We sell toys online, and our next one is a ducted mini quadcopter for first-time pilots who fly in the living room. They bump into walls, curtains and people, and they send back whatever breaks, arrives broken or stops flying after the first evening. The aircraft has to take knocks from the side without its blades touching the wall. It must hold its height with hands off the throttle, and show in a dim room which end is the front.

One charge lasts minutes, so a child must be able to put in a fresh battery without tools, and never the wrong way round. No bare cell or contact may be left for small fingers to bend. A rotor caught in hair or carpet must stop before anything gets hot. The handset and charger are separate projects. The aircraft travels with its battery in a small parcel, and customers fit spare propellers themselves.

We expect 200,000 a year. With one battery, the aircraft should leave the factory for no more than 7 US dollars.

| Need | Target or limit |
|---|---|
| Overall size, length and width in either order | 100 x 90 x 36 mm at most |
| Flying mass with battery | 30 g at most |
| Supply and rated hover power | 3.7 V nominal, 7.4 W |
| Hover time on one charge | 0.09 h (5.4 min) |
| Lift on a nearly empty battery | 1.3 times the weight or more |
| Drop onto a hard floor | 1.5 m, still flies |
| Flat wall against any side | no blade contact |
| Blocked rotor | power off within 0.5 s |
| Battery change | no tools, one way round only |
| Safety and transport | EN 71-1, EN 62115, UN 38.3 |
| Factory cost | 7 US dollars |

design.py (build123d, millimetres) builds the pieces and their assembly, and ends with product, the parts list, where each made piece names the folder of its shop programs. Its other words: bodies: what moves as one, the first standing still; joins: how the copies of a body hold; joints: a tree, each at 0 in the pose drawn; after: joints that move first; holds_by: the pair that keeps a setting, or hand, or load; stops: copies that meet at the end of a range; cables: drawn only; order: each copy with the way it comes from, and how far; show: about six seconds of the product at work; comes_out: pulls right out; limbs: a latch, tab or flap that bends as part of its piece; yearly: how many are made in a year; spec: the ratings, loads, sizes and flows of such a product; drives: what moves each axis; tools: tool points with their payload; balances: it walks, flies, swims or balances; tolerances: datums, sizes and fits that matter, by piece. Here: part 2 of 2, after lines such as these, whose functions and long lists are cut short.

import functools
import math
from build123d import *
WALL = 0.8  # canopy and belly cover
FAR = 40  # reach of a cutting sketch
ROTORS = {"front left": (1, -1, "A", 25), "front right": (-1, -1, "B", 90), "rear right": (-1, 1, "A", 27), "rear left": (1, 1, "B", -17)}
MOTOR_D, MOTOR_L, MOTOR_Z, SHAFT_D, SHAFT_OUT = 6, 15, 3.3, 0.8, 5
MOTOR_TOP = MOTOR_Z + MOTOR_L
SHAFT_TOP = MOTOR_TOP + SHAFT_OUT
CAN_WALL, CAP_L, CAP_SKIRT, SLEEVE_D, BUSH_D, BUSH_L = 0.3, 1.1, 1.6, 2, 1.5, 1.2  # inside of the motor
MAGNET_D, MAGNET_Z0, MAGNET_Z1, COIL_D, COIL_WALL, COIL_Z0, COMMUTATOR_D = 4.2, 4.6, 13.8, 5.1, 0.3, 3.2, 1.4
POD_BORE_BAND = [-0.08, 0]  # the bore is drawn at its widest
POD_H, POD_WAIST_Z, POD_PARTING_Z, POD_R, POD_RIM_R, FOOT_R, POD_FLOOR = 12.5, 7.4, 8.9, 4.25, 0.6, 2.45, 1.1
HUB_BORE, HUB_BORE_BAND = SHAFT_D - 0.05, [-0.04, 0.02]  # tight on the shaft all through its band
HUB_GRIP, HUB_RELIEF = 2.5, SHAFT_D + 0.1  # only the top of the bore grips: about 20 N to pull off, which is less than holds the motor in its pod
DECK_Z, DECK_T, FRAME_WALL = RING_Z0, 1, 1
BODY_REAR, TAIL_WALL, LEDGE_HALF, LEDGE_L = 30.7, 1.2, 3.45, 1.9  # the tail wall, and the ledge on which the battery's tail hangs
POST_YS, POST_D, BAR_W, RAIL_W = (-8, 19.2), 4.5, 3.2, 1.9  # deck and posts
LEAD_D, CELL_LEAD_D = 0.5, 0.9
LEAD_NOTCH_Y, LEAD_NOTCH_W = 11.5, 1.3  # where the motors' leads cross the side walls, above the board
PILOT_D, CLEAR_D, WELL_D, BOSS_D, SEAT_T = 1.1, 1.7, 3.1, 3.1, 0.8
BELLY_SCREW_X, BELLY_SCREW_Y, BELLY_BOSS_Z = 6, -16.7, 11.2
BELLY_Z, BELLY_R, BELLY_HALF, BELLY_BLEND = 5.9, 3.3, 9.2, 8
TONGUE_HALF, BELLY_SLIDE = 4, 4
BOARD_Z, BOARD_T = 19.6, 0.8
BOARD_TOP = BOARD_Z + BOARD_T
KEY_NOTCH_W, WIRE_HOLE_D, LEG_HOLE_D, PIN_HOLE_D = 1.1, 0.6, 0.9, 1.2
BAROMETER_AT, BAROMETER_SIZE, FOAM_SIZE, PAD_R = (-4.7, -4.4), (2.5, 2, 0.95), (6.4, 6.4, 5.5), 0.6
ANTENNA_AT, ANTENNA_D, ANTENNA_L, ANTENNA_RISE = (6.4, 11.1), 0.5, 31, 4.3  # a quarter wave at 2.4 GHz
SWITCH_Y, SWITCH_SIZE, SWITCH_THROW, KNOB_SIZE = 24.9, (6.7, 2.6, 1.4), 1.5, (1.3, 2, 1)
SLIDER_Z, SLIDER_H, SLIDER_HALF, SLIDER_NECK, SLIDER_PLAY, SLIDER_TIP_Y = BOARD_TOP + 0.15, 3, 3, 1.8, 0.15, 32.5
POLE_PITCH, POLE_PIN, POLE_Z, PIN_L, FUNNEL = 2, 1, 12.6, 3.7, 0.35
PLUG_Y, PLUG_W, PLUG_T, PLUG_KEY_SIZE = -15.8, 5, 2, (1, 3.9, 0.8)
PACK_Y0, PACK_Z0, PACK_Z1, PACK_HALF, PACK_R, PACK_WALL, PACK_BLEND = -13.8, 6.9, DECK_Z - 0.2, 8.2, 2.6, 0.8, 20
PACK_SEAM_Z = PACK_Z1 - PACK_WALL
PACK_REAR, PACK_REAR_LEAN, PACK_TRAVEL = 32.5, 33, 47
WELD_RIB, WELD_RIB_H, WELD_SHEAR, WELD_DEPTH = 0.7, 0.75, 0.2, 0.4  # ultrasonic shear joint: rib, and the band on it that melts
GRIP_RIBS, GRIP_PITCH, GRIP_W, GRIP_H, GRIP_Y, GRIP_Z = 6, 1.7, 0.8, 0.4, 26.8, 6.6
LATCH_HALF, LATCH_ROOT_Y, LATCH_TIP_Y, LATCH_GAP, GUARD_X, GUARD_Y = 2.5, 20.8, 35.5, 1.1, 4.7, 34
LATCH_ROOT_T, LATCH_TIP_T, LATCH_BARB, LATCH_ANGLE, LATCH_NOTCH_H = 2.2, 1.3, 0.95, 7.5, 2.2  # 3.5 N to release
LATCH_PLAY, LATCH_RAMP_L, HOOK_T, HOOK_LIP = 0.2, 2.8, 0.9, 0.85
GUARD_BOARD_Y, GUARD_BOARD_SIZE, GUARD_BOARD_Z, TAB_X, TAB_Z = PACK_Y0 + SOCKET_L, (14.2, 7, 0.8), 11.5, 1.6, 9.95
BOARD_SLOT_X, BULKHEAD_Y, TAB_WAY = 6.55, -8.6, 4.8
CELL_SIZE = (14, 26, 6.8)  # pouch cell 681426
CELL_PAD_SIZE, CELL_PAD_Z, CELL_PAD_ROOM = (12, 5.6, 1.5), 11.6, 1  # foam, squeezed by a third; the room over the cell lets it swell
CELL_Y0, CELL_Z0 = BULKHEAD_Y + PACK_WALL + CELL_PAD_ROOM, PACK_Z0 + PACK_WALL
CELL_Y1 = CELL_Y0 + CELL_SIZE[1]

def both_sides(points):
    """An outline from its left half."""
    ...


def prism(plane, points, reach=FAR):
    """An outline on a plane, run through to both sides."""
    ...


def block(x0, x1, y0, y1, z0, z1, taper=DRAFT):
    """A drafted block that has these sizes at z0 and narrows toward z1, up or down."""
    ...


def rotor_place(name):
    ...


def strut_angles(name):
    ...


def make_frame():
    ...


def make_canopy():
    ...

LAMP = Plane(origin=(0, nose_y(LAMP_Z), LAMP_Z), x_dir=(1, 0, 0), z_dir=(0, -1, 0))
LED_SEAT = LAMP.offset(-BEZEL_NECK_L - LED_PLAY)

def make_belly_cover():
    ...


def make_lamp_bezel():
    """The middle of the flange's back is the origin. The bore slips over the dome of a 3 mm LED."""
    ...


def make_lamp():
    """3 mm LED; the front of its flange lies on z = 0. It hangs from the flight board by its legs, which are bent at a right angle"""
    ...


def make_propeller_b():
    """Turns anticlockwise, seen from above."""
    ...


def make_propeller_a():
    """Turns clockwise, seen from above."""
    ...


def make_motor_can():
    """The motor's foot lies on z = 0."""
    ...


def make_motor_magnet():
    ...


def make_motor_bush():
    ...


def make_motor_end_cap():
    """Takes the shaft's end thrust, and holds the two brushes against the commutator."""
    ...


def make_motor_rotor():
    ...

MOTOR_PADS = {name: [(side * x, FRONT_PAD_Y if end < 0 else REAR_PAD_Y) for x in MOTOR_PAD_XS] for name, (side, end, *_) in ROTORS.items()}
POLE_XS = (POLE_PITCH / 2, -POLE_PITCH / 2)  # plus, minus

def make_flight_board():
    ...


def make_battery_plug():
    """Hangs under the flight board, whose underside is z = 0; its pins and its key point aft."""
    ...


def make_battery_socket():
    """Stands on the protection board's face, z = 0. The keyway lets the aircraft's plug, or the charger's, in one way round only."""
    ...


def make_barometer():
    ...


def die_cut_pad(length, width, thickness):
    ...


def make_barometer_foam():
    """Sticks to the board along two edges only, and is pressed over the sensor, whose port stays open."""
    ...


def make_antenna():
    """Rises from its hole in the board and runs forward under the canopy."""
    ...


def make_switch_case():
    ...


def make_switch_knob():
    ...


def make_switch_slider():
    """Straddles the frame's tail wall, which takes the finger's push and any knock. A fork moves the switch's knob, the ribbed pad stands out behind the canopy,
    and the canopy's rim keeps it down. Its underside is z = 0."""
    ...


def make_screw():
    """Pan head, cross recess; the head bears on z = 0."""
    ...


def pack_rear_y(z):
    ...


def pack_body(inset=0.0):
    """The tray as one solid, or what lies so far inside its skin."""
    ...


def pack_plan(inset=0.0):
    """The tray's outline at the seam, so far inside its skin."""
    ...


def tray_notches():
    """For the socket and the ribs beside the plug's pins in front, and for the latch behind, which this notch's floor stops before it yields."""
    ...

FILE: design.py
@functools.cache
def make_battery_tray():
    board_back, cell_stop, top = GUARD_BOARD_Y + GUARD_BOARD_SIZE[2] + 0.05, BULKHEAD_Y + PACK_WALL, PACK_SEAM_Z - WELD_RIB_H - 0.15
    with BuildPart() as tray:
        add(pack_body())
        add(pack_body(PACK_WALL), mode=Mode.SUBTRACT)
        with BuildPart():  # slots for the protection board, and a bulkhead at each end of the cell; the front one is parted for the tabs
            for side in (1, -1):
                add(block(side * BOARD_SLOT_X, side * PACK_HALF, GUARD_BOARD_Y - 0.1 - PACK_WALL, GUARD_BOARD_Y - 0.1, PACK_Z0, top - 0.2, 0.5))
                add(block(side * BOARD_SLOT_X, side * PACK_HALF, board_back, BULKHEAD_Y + 0.3, PACK_Z0, top - 0.2, 0.5))
                wing = block(side * TAB_WAY / 2, side * PACK_HALF, BULKHEAD_Y - 0.05, cell_stop + 0.05, PACK_Z0, top, 0.5)
                add(wing.chamfer(0.4, None, [wing.edges().group_by(Axis.Z)[-1].sort_by(Axis.Y)[-1]]))
            add(block(-PACK_HALF, PACK_HALF, CELL_Y1, CELL_Y1 + PACK_WALL + 0.1, PACK_Z0, PACK_Z1 - LATCH_ROOT_T, 0.5))
            add(pack_body(PACK_WALL / 2), mode=Mode.INTERSECT)
        add(tray_notches(), mode=Mode.SUBTRACT)
        # ribbed grip: the ribs run down the tail and end in a row of teeth under it, by which the thumb draws the battery
        low, high = GRIP_Z + 1.8, PACK_SEAM_Z - LATCH_NOTCH_H - 0.2
        rib = prism(Plane.YZ, [(GRIP_Y, low), (GRIP_Y, GRIP_Z + 0.2), (GRIP_Y + 0.2, GRIP_Z), (GRIP_Y + GRIP_W + 0.2, GRIP_Z), (pack_rear_y(high - 0.8) + GRIP_H, high - 0.8),
                               (pack_rear_y(high) + 0.02, high), (pack_rear_y(high) - 0.2, high), (pack_rear_y(low) - 0.2, low)], GRIP_W / 2)
        with GridLocations(GRIP_PITCH, 0, GRIP_RIBS, 1):
            add(rib)
    return tray.part


def weld_rib(outer, depth):
    """Runs round under the lid, so far inside the tray's skin, from one side of the latch to the other."""
    with BuildPart() as rib:
        with BuildSketch(Plane.XY.offset(PACK_SEAM_Z)):
            add(pack_plan(outer))
            add(pack_plan(PACK_WALL + WELD_RIB), mode=Mode.SUBTRACT)
            with Locations((0, BODY_REAR)):
                Rectangle(FAR, FAR, align=(Align.CENTER, Align.MIN), mode=Mode.SUBTRACT)
        extrude(amount=depth, dir=(0, 0, -1))
    return rib.part


def tail_hook():
    """Stops the cartridge on the frame's tail wall and hangs it on the ledge, so that the latch can't lose its catch. The lip lies over the latch's slot, through which it is moulded."""
    post, seat, rear = LATCH_HALF + LATCH_GAP, DECK_Z + DECK_T + 0.05, BODY_REAR + LEDGE_L - 0.1
    with BuildPart() as hook:
        add(prism(Plane.YZ, [(BODY_REAR, seat + 0.3), (BODY_REAR + 0.4, seat), (rear, seat), (rear, seat + WALL), (BODY_REAR, seat + WALL)], HOOK_LIP / 2).moved(Pos(post - HOOK_LIP / 2)))
        add(block(post, post + HOOK_T, BODY_REAR, rear, PACK_Z1, seat + WALL, 0))
    return hook.part


@functools.cache
def make_battery_lid():
    """The frame's tail wall stands between the latch's barb and two hooks, which take the thumb's push.
    The weld rib's free end locates the lid. Above it a band is wider than the tray's mouth, and melts into the tray's wall as the horn drives the lid home."""
    catch_y, rib_y, root_y, root_z = BODY_REAR - TAIL_WALL - LATCH_PLAY, CELL_Y1 + 0.15, LATCH_ROOT_Y + LATCH_GAP / 2, PACK_Z1 - LATCH_ROOT_T
    inner = PACK_HALF - PACK_WALL - 0.15
    with BuildPart() as lid:
        with BuildSketch(Plane.XY.offset(PACK_SEAM_Z)):
            add(pack_plan())
            Polygon((GUARD_X - 0.6, PACK_REAR - 0.1), (GUARD_X + 0.6, PACK_REAR - 0.1), (GUARD_X + 0.3, GUARD_Y), (GUARD_X - 0.3, GUARD_Y), align=None)
            mirror(about=Plane.YZ)
        extrude(amount=PACK_WALL, dir=(0, 0, 1))
        chamfer(lid.edges().group_by(Axis.Z)[-1].filter_by(Axis.X).sort_by(Axis.Y)[0], 0.35)
        add([weld_rib(PACK_WALL + 0.02, WELD_RIB_H), weld_rib(PACK_WALL - WELD_SHEAR, WELD_DEPTH)])
        # the latch tapers from a cross rib, which lies on the tray's rear bulkhead
        add(block(-inner, inner, rib_y, root_y, PACK_SEAM_Z, root_z, 0))
        add(prism(Plane.YZ, [(rib_y, root_z), (root_y, root_z), (LATCH_TIP_Y, PACK_Z1 - LATCH_TIP_T), (LATCH_TIP_Y, PACK_Z1), (rib_y, PACK_Z1)], LATCH_HALF))
        with BuildSketch(Plane.XY.offset(PACK_Z1)):
            with Locations(*[(side * (LATCH_HALF + LATCH_GAP / 2), (LATCH_ROOT_Y + FAR) / 2) for side in (1, -1)]):
                SlotOverall(FAR - LATCH_ROOT_Y, LATCH_GAP, rotation=90)
        extrude(amount=-LATCH_ROOT_T, mode=Mode.SUBTRACT)
        add(prism(Plane.YZ, [(catch_y - LATCH_RAMP_L, PACK_Z1), (catch_y - 0.4, PACK_Z1 + LATCH_BARB), (catch_y, PACK_Z1 + LATCH_BARB), (catch_y, PACK_Z1)], LATCH_HALF - 0.6))
        add(prism(Plane.YZ, [(LATCH_TIP_Y - 1.2, PACK_Z1), (LATCH_TIP_Y - 1, PACK_Z1 + 0.5), (LATCH_TIP_Y - 0.3, PACK_Z1 + 0.5), (LATCH_TIP_Y, PACK_Z1 + 0.2), (LATCH_TIP_Y, PACK_Z1)], LATCH_HALF))
        add([tail_hook(), tail_hook().mirror(Plane.YZ)])
        # a rib between the protection board and the front bulkhead braces both
        add(block(0.5 - BOARD_SLOT_X, BOARD_SLOT_X - 0.5, GUARD_BOARD_Y + GUARD_BOARD_SIZE[2] + 0.02, BULKHEAD_Y, PACK_SEAM_Z, PACK_SEAM_Z - 1.5, 4))
    return lid.part


def make_cell():
    """Pouch cell; its front lies on y = 0 and its underside on z = 0."""
    width, length, thick = CELL_SIZE
    with BuildPart() as cell:
        with BuildSketch(Plane.XZ):
            with Locations((0, thick / 2)):
                RectangleRounded(width, thick, 2.2)
        extrude(amount=-length)
    return cell.part


def make_cell_pad():
    """One cushions the pouch's front and covers it toward the solder joints; the other holds it down."""
    return die_cut_pad(*CELL_PAD_SIZE)


def guard_board_edge():
    half, high = GUARD_BOARD_SIZE[0] / 2, GUARD_BOARD_SIZE[1] / 2
    return both_sides([(half - 1.4, -high), (half, 1.4 - high), (half, high - 0.7), (half - 0.7, high)])


def make_protection_board():
    with BuildPart() as board:
        with BuildSketch():
            Polygon(*guard_board_edge(), align=None)
            with Locations(*[(x, POLE_Z - GUARD_BOARD_Z) for x in POLE_XS]):
                Circle(PIN_HOLE_D / 2, mode=Mode.SUBTRACT)
        extrude(amount=GUARD_BOARD_SIZE[2])
    return board.part


# ---------------------------------------------------------------- assembly

def on_rotor(name, z=0.0, turn=0.0):
    return Location((*rotor_place(name), z), (0, 0, turn))


if __name__ == "__main__":
    can, magnet, bush, end_cap, rotor, screw = make_motor_can(), make_motor_magnet(), make_motor_bush(), make_motor_end_cap(), make_motor_rotor(), make_screw()
    assembly = Compound(children=[
        Location() * make_frame(),  # Frame-1
        Location() * make_canopy(),  # Canopy-1
        Location() * make_belly_cover(),  # Belly cover-1
        LAMP.location * make_lamp_bezel(),  # Lamp bezel-1
        LED_SEAT.location * make_lamp(),  # Lamp-1
        *[on_rotor(name, 0, turn) * make_propeller_a() for name, (_, _, hand, turn) in ROTORS.items() if hand == "A"],  # Propeller A
        *[on_rotor(name, 0, turn) * make_propeller_b() for name, (_, _, hand, turn) in ROTORS.items() if hand == "B"],  # Propeller B
        *[on_rotor(name, MOTOR_Z) * can for name in ROTORS],  # Motor can
        *[on_rotor(name, MOTOR_Z) * magnet for name in ROTORS],  # Motor magnet
        *[on_rotor(name, MOTOR_Z + z) * bush for name in ROTORS for z in (MAGNET_Z0, MOTOR_L - BUSH_L)],  # Motor bush
        *[on_rotor(name, MOTOR_Z, strut_angles(name)[0]) * end_cap for name in ROTORS],  # Motor end cap
        *[on_rotor(name, MOTOR_Z) * rotor for name in ROTORS],  # Motor rotor
        Location((0, 0, BOARD_Z)) * make_flight_board(),  # Flight board-1
        Location((0, PLUG_Y, BOARD_Z)) * make_battery_plug(),  # Battery plug-1
        Location((*BAROMETER_AT, BOARD_TOP)) * make_barometer(),  # Barometer-1
        Location((*BAROMETER_AT, BOARD_TOP)) * make_barometer_foam(),  # Barometer foam-1
        Location((*ANTENNA_AT, BOARD_TOP)) * make_antenna(),  # Antenna-1
        Location((0, SWITCH_Y, BOARD_TOP)) * make_switch_case(),  # Switch case-1
        Location((SWITCH_THROW / 2, SWITCH_Y - SWITCH_SIZE[1] / 2 + 0.55, BOARD_TOP + 0.2)) * make_switch_knob(),  # Switch knob-1
        Location((SWITCH_THROW / 2, 0, SLIDER_Z)) * make_switch_slider(),  # Switch slider-1
        *[Location((0, y, BOARD_Z - SEAT_T), (180, 0, 0)) * screw for y in POST_YS],  # Screw
        *[Location((side * BELLY_SCREW_X, BELLY_SCREW_Y, BELLY_BOSS_Z - SEAT_T), (180, 0, 0)) * screw for side in (1, -1)],  # Screw
        Location() * make_battery_tray(),  # Battery tray-1
        Location() * make_battery_lid(),  # Battery lid-1
        Location((0, CELL_Y0, CELL_Z0)) * make_cell(),  # Cell-1
        Location((0, CELL_Y0, CELL_PAD_Z), (90, 0, 0)) * make_cell_pad(),  # Cell pad-1
        Location((0, (CELL_Y0 + CELL_Y1) / 2, CELL_Z0 + CELL_SIZE[2])) * make_cell_pad(),  # Cell pad-2
        Location((0, GUARD_BOARD_Y + GUARD_BOARD_SIZE[2], GUARD_BOARD_Z), (90, 0, 0)) * make_protection_board(),  # Protection board-1
        Location((0, GUARD_BOARD_Y, POLE_Z), (90, 0, 0)) * make_battery_socket(),  # Battery socket-1
    ])


def lead(body, finish, *stations, d=LEAD_D):
    return {"d": d, "finish": finish, "through": [[body, [round(v, 2) for v in at], [round(v, 2) for v in way]] for at, way in stations]}


def motor_lead(name, pole):
    """Out through the pod's inboard slot and along the underside of the strut; up between ring and side wall, clear of belly cover and battery;
    through its notch, and down into its pad from above."""
    side, end, hand, _ = ROTORS[name]
    place = Plane(on_rotor(name, 0, strut_angles(name)[0]))
    apart = 0.3 if pole else -0.3
    run = [(0.3, MOTOR_Z, 0, -1), (1.85, 1.75, 1, 0), (3.4, MOTOR_Z, 0, 1), (3.45, 5.2, 0.1, 1), (4.4, 7, 0.6, 0.8), (5.6, 9.2, 0.6, 0.8), (9, 12.55, 0.75, 0.66), (11.2, 14, 0.94, 0.34), (14.5, 15.15, 0.94, 0.3)]
    stations = [(place.from_local_coords((r, apart * side * end, z)), place.x_dir * out + Vector(0, 0, up)) for r, z, out, up in run]
    x, y = (abs(value) for value in MOTOR_PADS[name][pole])
    rise = [((10.4 + apart, LEAD_NOTCH_Y + 2, 15.8), (-0.25, -1, 0.15)), ((10.2 + apart, LEAD_NOTCH_Y, 17.8), (0, 0, 1)), ((10.2 + apart, LEAD_NOTCH_Y, 19.9), (0, 0, 1)),
            ((9.3 + apart / 2, LEAD_NOTCH_Y, 21.5 + apart), (-0.85, 0, 0.5)), ((x + 1.1, y - 1.3, 22.7 + apart), (-0.65, 0.76, 0)), ((x, y, BOARD_TOP), (0, 0, -1))]
    stations += [((side * at[0], end * at[1], at[2]), (side * way[0], end * way[1], way[2])) for at, way in rise]
    return lead("frame", {"A": ("red", "blue"), "B": ("white", "black")}[hand][pole] + " plastic", *stations)


def cell_lead(x, finish):
    """One of the cell's flat tabs, which passes under the pad and through the bulkhead's gap. Drawn round"""
    return lead("battery", finish, ((x, CELL_Y0, CELL_Z0 + 0.55), (0, -1, 0)), ((x, GUARD_BOARD_Y + GUARD_BOARD_SIZE[2], TAB_Z), (0, -0.5, 0.87)), d=CELL_LEAD_D)


def motor_copies(n):
    return [f"Motor can-{n}", f"Motor magnet-{n}", f"Motor bush-{2 * n - 1}", f"Motor bush-{2 * n}", f"Motor end cap-{n}", f"Motor rotor-{n}"]


NUMBERS = {name: n for n, name in enumerate(ROTORS, 1)}
PROPELLERS = {name: f"Propeller {ROTORS[name][2]}-{(n + 1) // 2}" for name, n in NUMBERS.items()}
SENSE = {"A": -1, "B": 1}
ABOVE, BELOW = [0, 0, 1], [0, 0, -1]
MOTOR = "coreless brushed motor 0615, 3.7 V, 50000 rpm, shaft 0.8"  # two are bought with their brushes set for each turning sense
SWITCH = "slide switch MSK-12C02, knob 2.0, 12 V 0.05 A, with detent"
BLACK, GREEN, SOLDER_MASK = "#141416 plastic", "#7fc02e plastic", "#1c6b38 plastic"

product = {
    "name": "Ducted mini quadcopter (toy drone)",
    "yearly": 200000,
    "balances": True,
    "pieces": {
        "Frame": {"folder": "frame", "material": "PP", "finish": BLACK},
        "Canopy": {"folder": "canopy", "material": "PP", "finish": GREEN},
        "Belly cover": {"folder": "belly_cover", "material": "PP", "finish": BLACK},
        "Lamp bezel": {"folder": "lamp_bezel", "material": "PP", "finish": GREEN},
        "Switch slider": {"folder": "switch_slider", "material": "PP", "finish": BLACK},
        "Propeller A": {"folder": "propeller_a", "material": "PA6", "finish": BLACK},
        "Propeller B": {"folder": "propeller_b", "material": "PA6", "finish": BLACK},
        "Battery tray": {"folder": "battery_tray", "material": "PP", "finish": BLACK},
        "Battery lid": {"folder": "battery_lid", "material": "PP", "finish": BLACK},
        "Flight board": {"folder": "flight_board", "material": "FR4", "finish": SOLDER_MASK},
        "Protection board": {"folder": "protection_board", "material": "FR4", "finish": SOLDER_MASK},
        "Barometer foam": {"folder": "barometer_foam", "material": "foam", "finish": "dark grey foam"},
        "Cell pad": {"folder": "cell_pad", "material": "foam", "finish": "dark grey foam"},
        "Motor can": {"bought": MOTOR, "material": "steel", "finish": "chrome", "grams": 0.72},
        "Motor magnet": {"bought": MOTOR, "material": "neodymium", "finish": "nickel", "grams": 0.62},
        "Motor bush": {"bought": MOTOR, "material": "sintered bronze", "finish": "brass", "grams": 0.01},
        "Motor end cap": {"bought": MOTOR, "material": "PA6", "finish": "black plastic", "grams": 0.12},
        "Motor rotor": {"bought": MOTOR, "material": "copper", "finish": "copper", "grams": 0.32},
        "Lamp": {"bought": "white LED lamp 3 mm, 3 V 20 mA, legs bent at a right angle", "finish": "white plastic", "grams": 0.08},
        "Cell": {"bought": "lithium polymer pouch cell 681426, 3.7 V 0.2 Ah, 30C", "finish": "aluminium", "grams": 5.1},
        "Battery plug": {"bought": "battery plug, 2 poles at 2.0 mm, pins 1.0, keyed, right angle, 9 A", "material": "PA6", "finish": "white plastic", "grams": 0.25},
        "Battery socket": {"bought": "battery socket, 2 poles at 2.0 mm, for pins 1.0, keyed, 9 A", "material": "PA6", "finish": "black plastic", "grams": 0.12},
        "Barometer": {"bought": "barometric pressure sensor BMP280", "finish": "steel", "grams": 0.01},
        "Antenna": {"bought": "wire antenna 2.4 GHz, 31 mm", "material": "copper", "finish": "white plastic", "grams": 0.03},
        "Switch case": {"bought": SWITCH, "finish": "steel", "grams": 0.06},
        "Switch knob": {"bought": SWITCH, "finish": "black plastic", "grams": 0.01},
        "Screw": {"bought": "TAPPING 1.4x5", "finish": "blackened steel"},
    },
    # The core pins of the press fits are ground to suit at the first shots
    "tolerances": {
        "Frame": {"features": [{"at": [*rotor_place(name), POD_PARTING_Z], "size": POD_BORE_BAND} for name in ROTORS]},
        **{f"Propeller {hand}": {"features": [{"at": [0, 0, SHAFT_TOP - HUB_GRIP / 2], "size": HUB_BORE_BAND}]} for hand in SENSE},
    },
    "bodies": {
        "frame": ["Frame-1"],
        **{f"{name} rotor": [f"Motor rotor-{n}", PROPELLERS[name]] for name, n in NUMBERS.items()},
        "battery": ["Battery tray-1", "Battery lid-1", "Cell-1", "Cell pad-1", "Cell pad-2", "Protection board-1", "Battery socket-1"],
        "switch knob": ["Switch knob-1", "Switch slider-1"],
    },
    "joins": [
        *[[f"Motor can-{n}", "Frame-1", "press"] for n in NUMBERS.values()],
        *[[f"Motor can-{n}", "Frame-1", "snap"] for n in NUMBERS.values()],
        *[[PROPELLERS[name], f"Motor rotor-{n}", "press"] for name, n in NUMBERS.items()],
        ["Lamp bezel-1", "Belly cover-1", "press"],  # and locked by its bead
        *[[part, "Flight board-1", "solder"] for part in ("Battery plug-1", "Barometer-1", "Antenna-1", "Switch case-1", "Lamp-1")],
        ["Barometer foam-1", "Flight board-1", "glue"],
        *[[f"Cell pad-{n}", "Cell-1", "glue"] for n in (1, 2)],
        ["Battery socket-1", "Protection board-1", "solder"],
        ["Battery lid-1", "Battery tray-1", "weld"],  # ultrasonic, on a shear joint
    ],
    "joints": [
        *[{"name": name, "type": "hinge", "on": "frame", "moves": f"{name} rotor", "at": [*rotor_place(name), MOTOR_TOP], "axis": [0, 0, SENSE[ROTORS[name][2]]]} for name in ROTORS],
        {"name": "battery", "type": "slide", "on": "frame", "moves": "battery", "at": [0, 0, POLE_Z], "axis": [0, 1, 0], "range": [0, PACK_TRAVEL], "comes_out": True, "after": {"latch": LATCH_ANGLE}},
        {"name": "power", "type": "slide", "on": "frame", "moves": "switch knob", "at": [0, SWITCH_Y, BOARD_TOP], "axis": [-1, 0, 0], "range": [0, SWITCH_THROW], "holds_by": ["Switch knob-1", "Switch case-1"]},
    ],
    "limbs": [{"name": "latch", "of": "Battery lid-1", "box": [[-LATCH_HALF - 0.2, LATCH_ROOT_Y + LATCH_GAP / 2 + 0.1, PACK_Z1 - LATCH_ROOT_T - 0.1], [LATCH_HALF + 0.2, LATCH_TIP_Y + 1, PACK_Z1 + LATCH_BARB + 0.1]],
               "at": [0, LATCH_ROOT_Y, PACK_Z1 - LATCH_ROOT_T / 2], "axis": [-1, 0, 0], "range": [0, LATCH_ANGLE]}],
    "stops": [
        {"joint": "battery", "at": 0, "between": ["Battery lid-1", "Frame-1"]},
        *[{"joint": "power", "at": at, "between": ["Switch knob-1", "Switch case-1"]} for at in (0, SWITCH_THROW)],
    ],
    # Direct drive: 0.45 mN m per ampere and 1.3 ohm, so 0.4 mN m at 1 A and 50,000 rpm, and 1.2 mN m stalled.
    # These blades hover at about 25,000 rpm and 0.33 mN m; at full throttle they hold the motor to 35,000 rpm and 0.6 mN m, and lift twice the weight
    # on a fresh cell and about 1.5 times on a tired one.
    "drives": [{"joint": name, "by": [f"Motor can-{n}", f"Motor rotor-{n}"], "rated": 0.0004, "peak": 0.0008, "speed": 300000, "brake": False} for name, n in NUMBERS.items()],
    # Rails. BAT: the cell, 3.0 to 4.2 V, 2 A in hover and 5.8 A at full throttle, through its two tabs, the protection board, socket and plug to the flight board.
    #        +3V0: regulator U5, fed from BAT through the power switch, 30 mA, for controller, inertial sensor, barometer and radio.
    # Motors: each between BAT and its low-side MOSFET (Q1 to Q4, 5 A) by two leads, 1.45 A at full throttle; red and blue turn clockwise, white and black anticlockwise.
    # Lamp: between BAT and Q5 on its own legs, 10 mA. The sensors sit on the board, and the antenna is soldered to it. There are no brakes or encoders.
    # Overload: all current returns through shunt R10, which amplifier U6 reads. The controller holds the sum to 5.8 A, so that one motor at its peak (1.8 A) takes from the others,
    #           and it stops all four within 0.2 s when the current is more than the throttle explains, as with a blocked rotor. The cartridge opens by itself at about 9 A when cold and 8 A when hot, and never under 6 A.
    # Stop: on the handset's stop button or a lost link the controller takes the gates low; with the power switch off their pull-downs do. The motors' current doesn't pass the switch.
    "cables": [
        *[motor_lead(name, pole) for name in ROTORS for pole in (0, 1)],
        cell_lead(TAB_X, "red plastic"),
        cell_lead(-TAB_X, "black plastic"),
    ],
    # The motors' leads are drawn up outside the side walls. Once the board is in, they are laid in their notches and soldered from above, whose pods pass no plug;
    # cell and protection board are soldered together and go into the tray as one. The steps leave the leads out
    "order": [
        {"put": ["Frame-1"]},
        *[{"put": motor_copies(n), "from": ABOVE, "travel": 25} for n in NUMBERS.values()],
        {"group": "electronics", "steps": [
            {"put": ["Flight board-1"]},
            {"put": ["Barometer-1"], "from": ABOVE, "travel": 5},
            {"put": ["Switch case-1", "Switch knob-1"], "from": ABOVE, "travel": 5},
            {"put": ["Battery plug-1", "Lamp-1"], "from": BELOW, "travel": 5},
            {"put": ["Antenna-1"], "from": ABOVE, "travel": 5},
            {"put": ["Barometer foam-1"], "from": ABOVE, "travel": 5}]},
        {"put": ["@electronics"], "from": ABOVE, "travel": 20},
        {"put": ["Switch slider-1"], "from": ABOVE, "travel": 6},
        {"put": ["Canopy-1"], "from": ABOVE, "travel": 15},
        {"put": ["Screw-1", "Screw-2"], "from": BELOW, "travel": 20},
        {"group": "belly", "steps": [
            {"put": ["Belly cover-1"]},
            {"put": ["Lamp bezel-1"], "from": list(LAMP.z_dir), "travel": 6}]},
        {"put": ["@belly"], "path": [[0, -BELLY_SLIDE, 0], [0, 0, -20]]},
        {"put": ["Screw-3", "Screw-4"], "from": BELOW, "travel": 12},
        {"put": list(PROPELLERS.values()), "from": ABOVE, "travel": 10},
        {"group": "cartridge", "steps": [
            {"put": ["Battery tray-1"]},
            {"group": "protection", "steps": [{"put": ["Protection board-1"]}, {"put": ["Battery socket-1"], "from": [0, -1, 0], "travel": 5}]},
            {"put": ["@protection"], "from": ABOVE, "travel": 12},
            {"group": "padded cell", "steps": [{"put": ["Cell-1"]}, {"put": ["Cell pad-1"], "from": [0, -1, 0], "travel": 5}, {"put": ["Cell pad-2"], "from": ABOVE, "travel": 5}]},
            {"put": ["@padded cell"], "from": ABOVE, "travel": 12},
            {"put": ["Battery lid-1"], "from": ABOVE, "travel": 6}]},
        {"put": ["@cartridge"], "from": [0, 1, 0], "travel": 55},
    ],
    "show": [
        {"move": {"power": SWITCH_THROW, "latch": LATCH_ANGLE}, "seconds": 0.3},
        {"move": {"battery": 30}, "seconds": 0.7},
        {"move": {"battery": 0}, "seconds": 0.7},
        {"move": {"power": 0, "latch": 0}, "seconds": 0.2},
        {"light": True, "seconds": 0.3},
        {"move": {name: 720 for name in ROTORS}, "seconds": 1.2, "steady": True},
        {"move": {name: 2880 for name in ROTORS}, "seconds": 1.6, "steady": True},
        {"move": {name: 5400 if ROTORS[name][2] == "A" else 4320 for name in ROTORS}, "seconds": 1.4, "steady": True},
    ],
    "tools": [{"on": "Belly cover-1", "at": [0, 0, BELLY_Z], "payload_kg": 0.002}],
    "spec": {"size": [89, 79, 32], "grams": 25, "volts": 3.7, "watts": 7.4, "run_hours": 0.09, "use": "toy", "drop_mm": 1500},
}
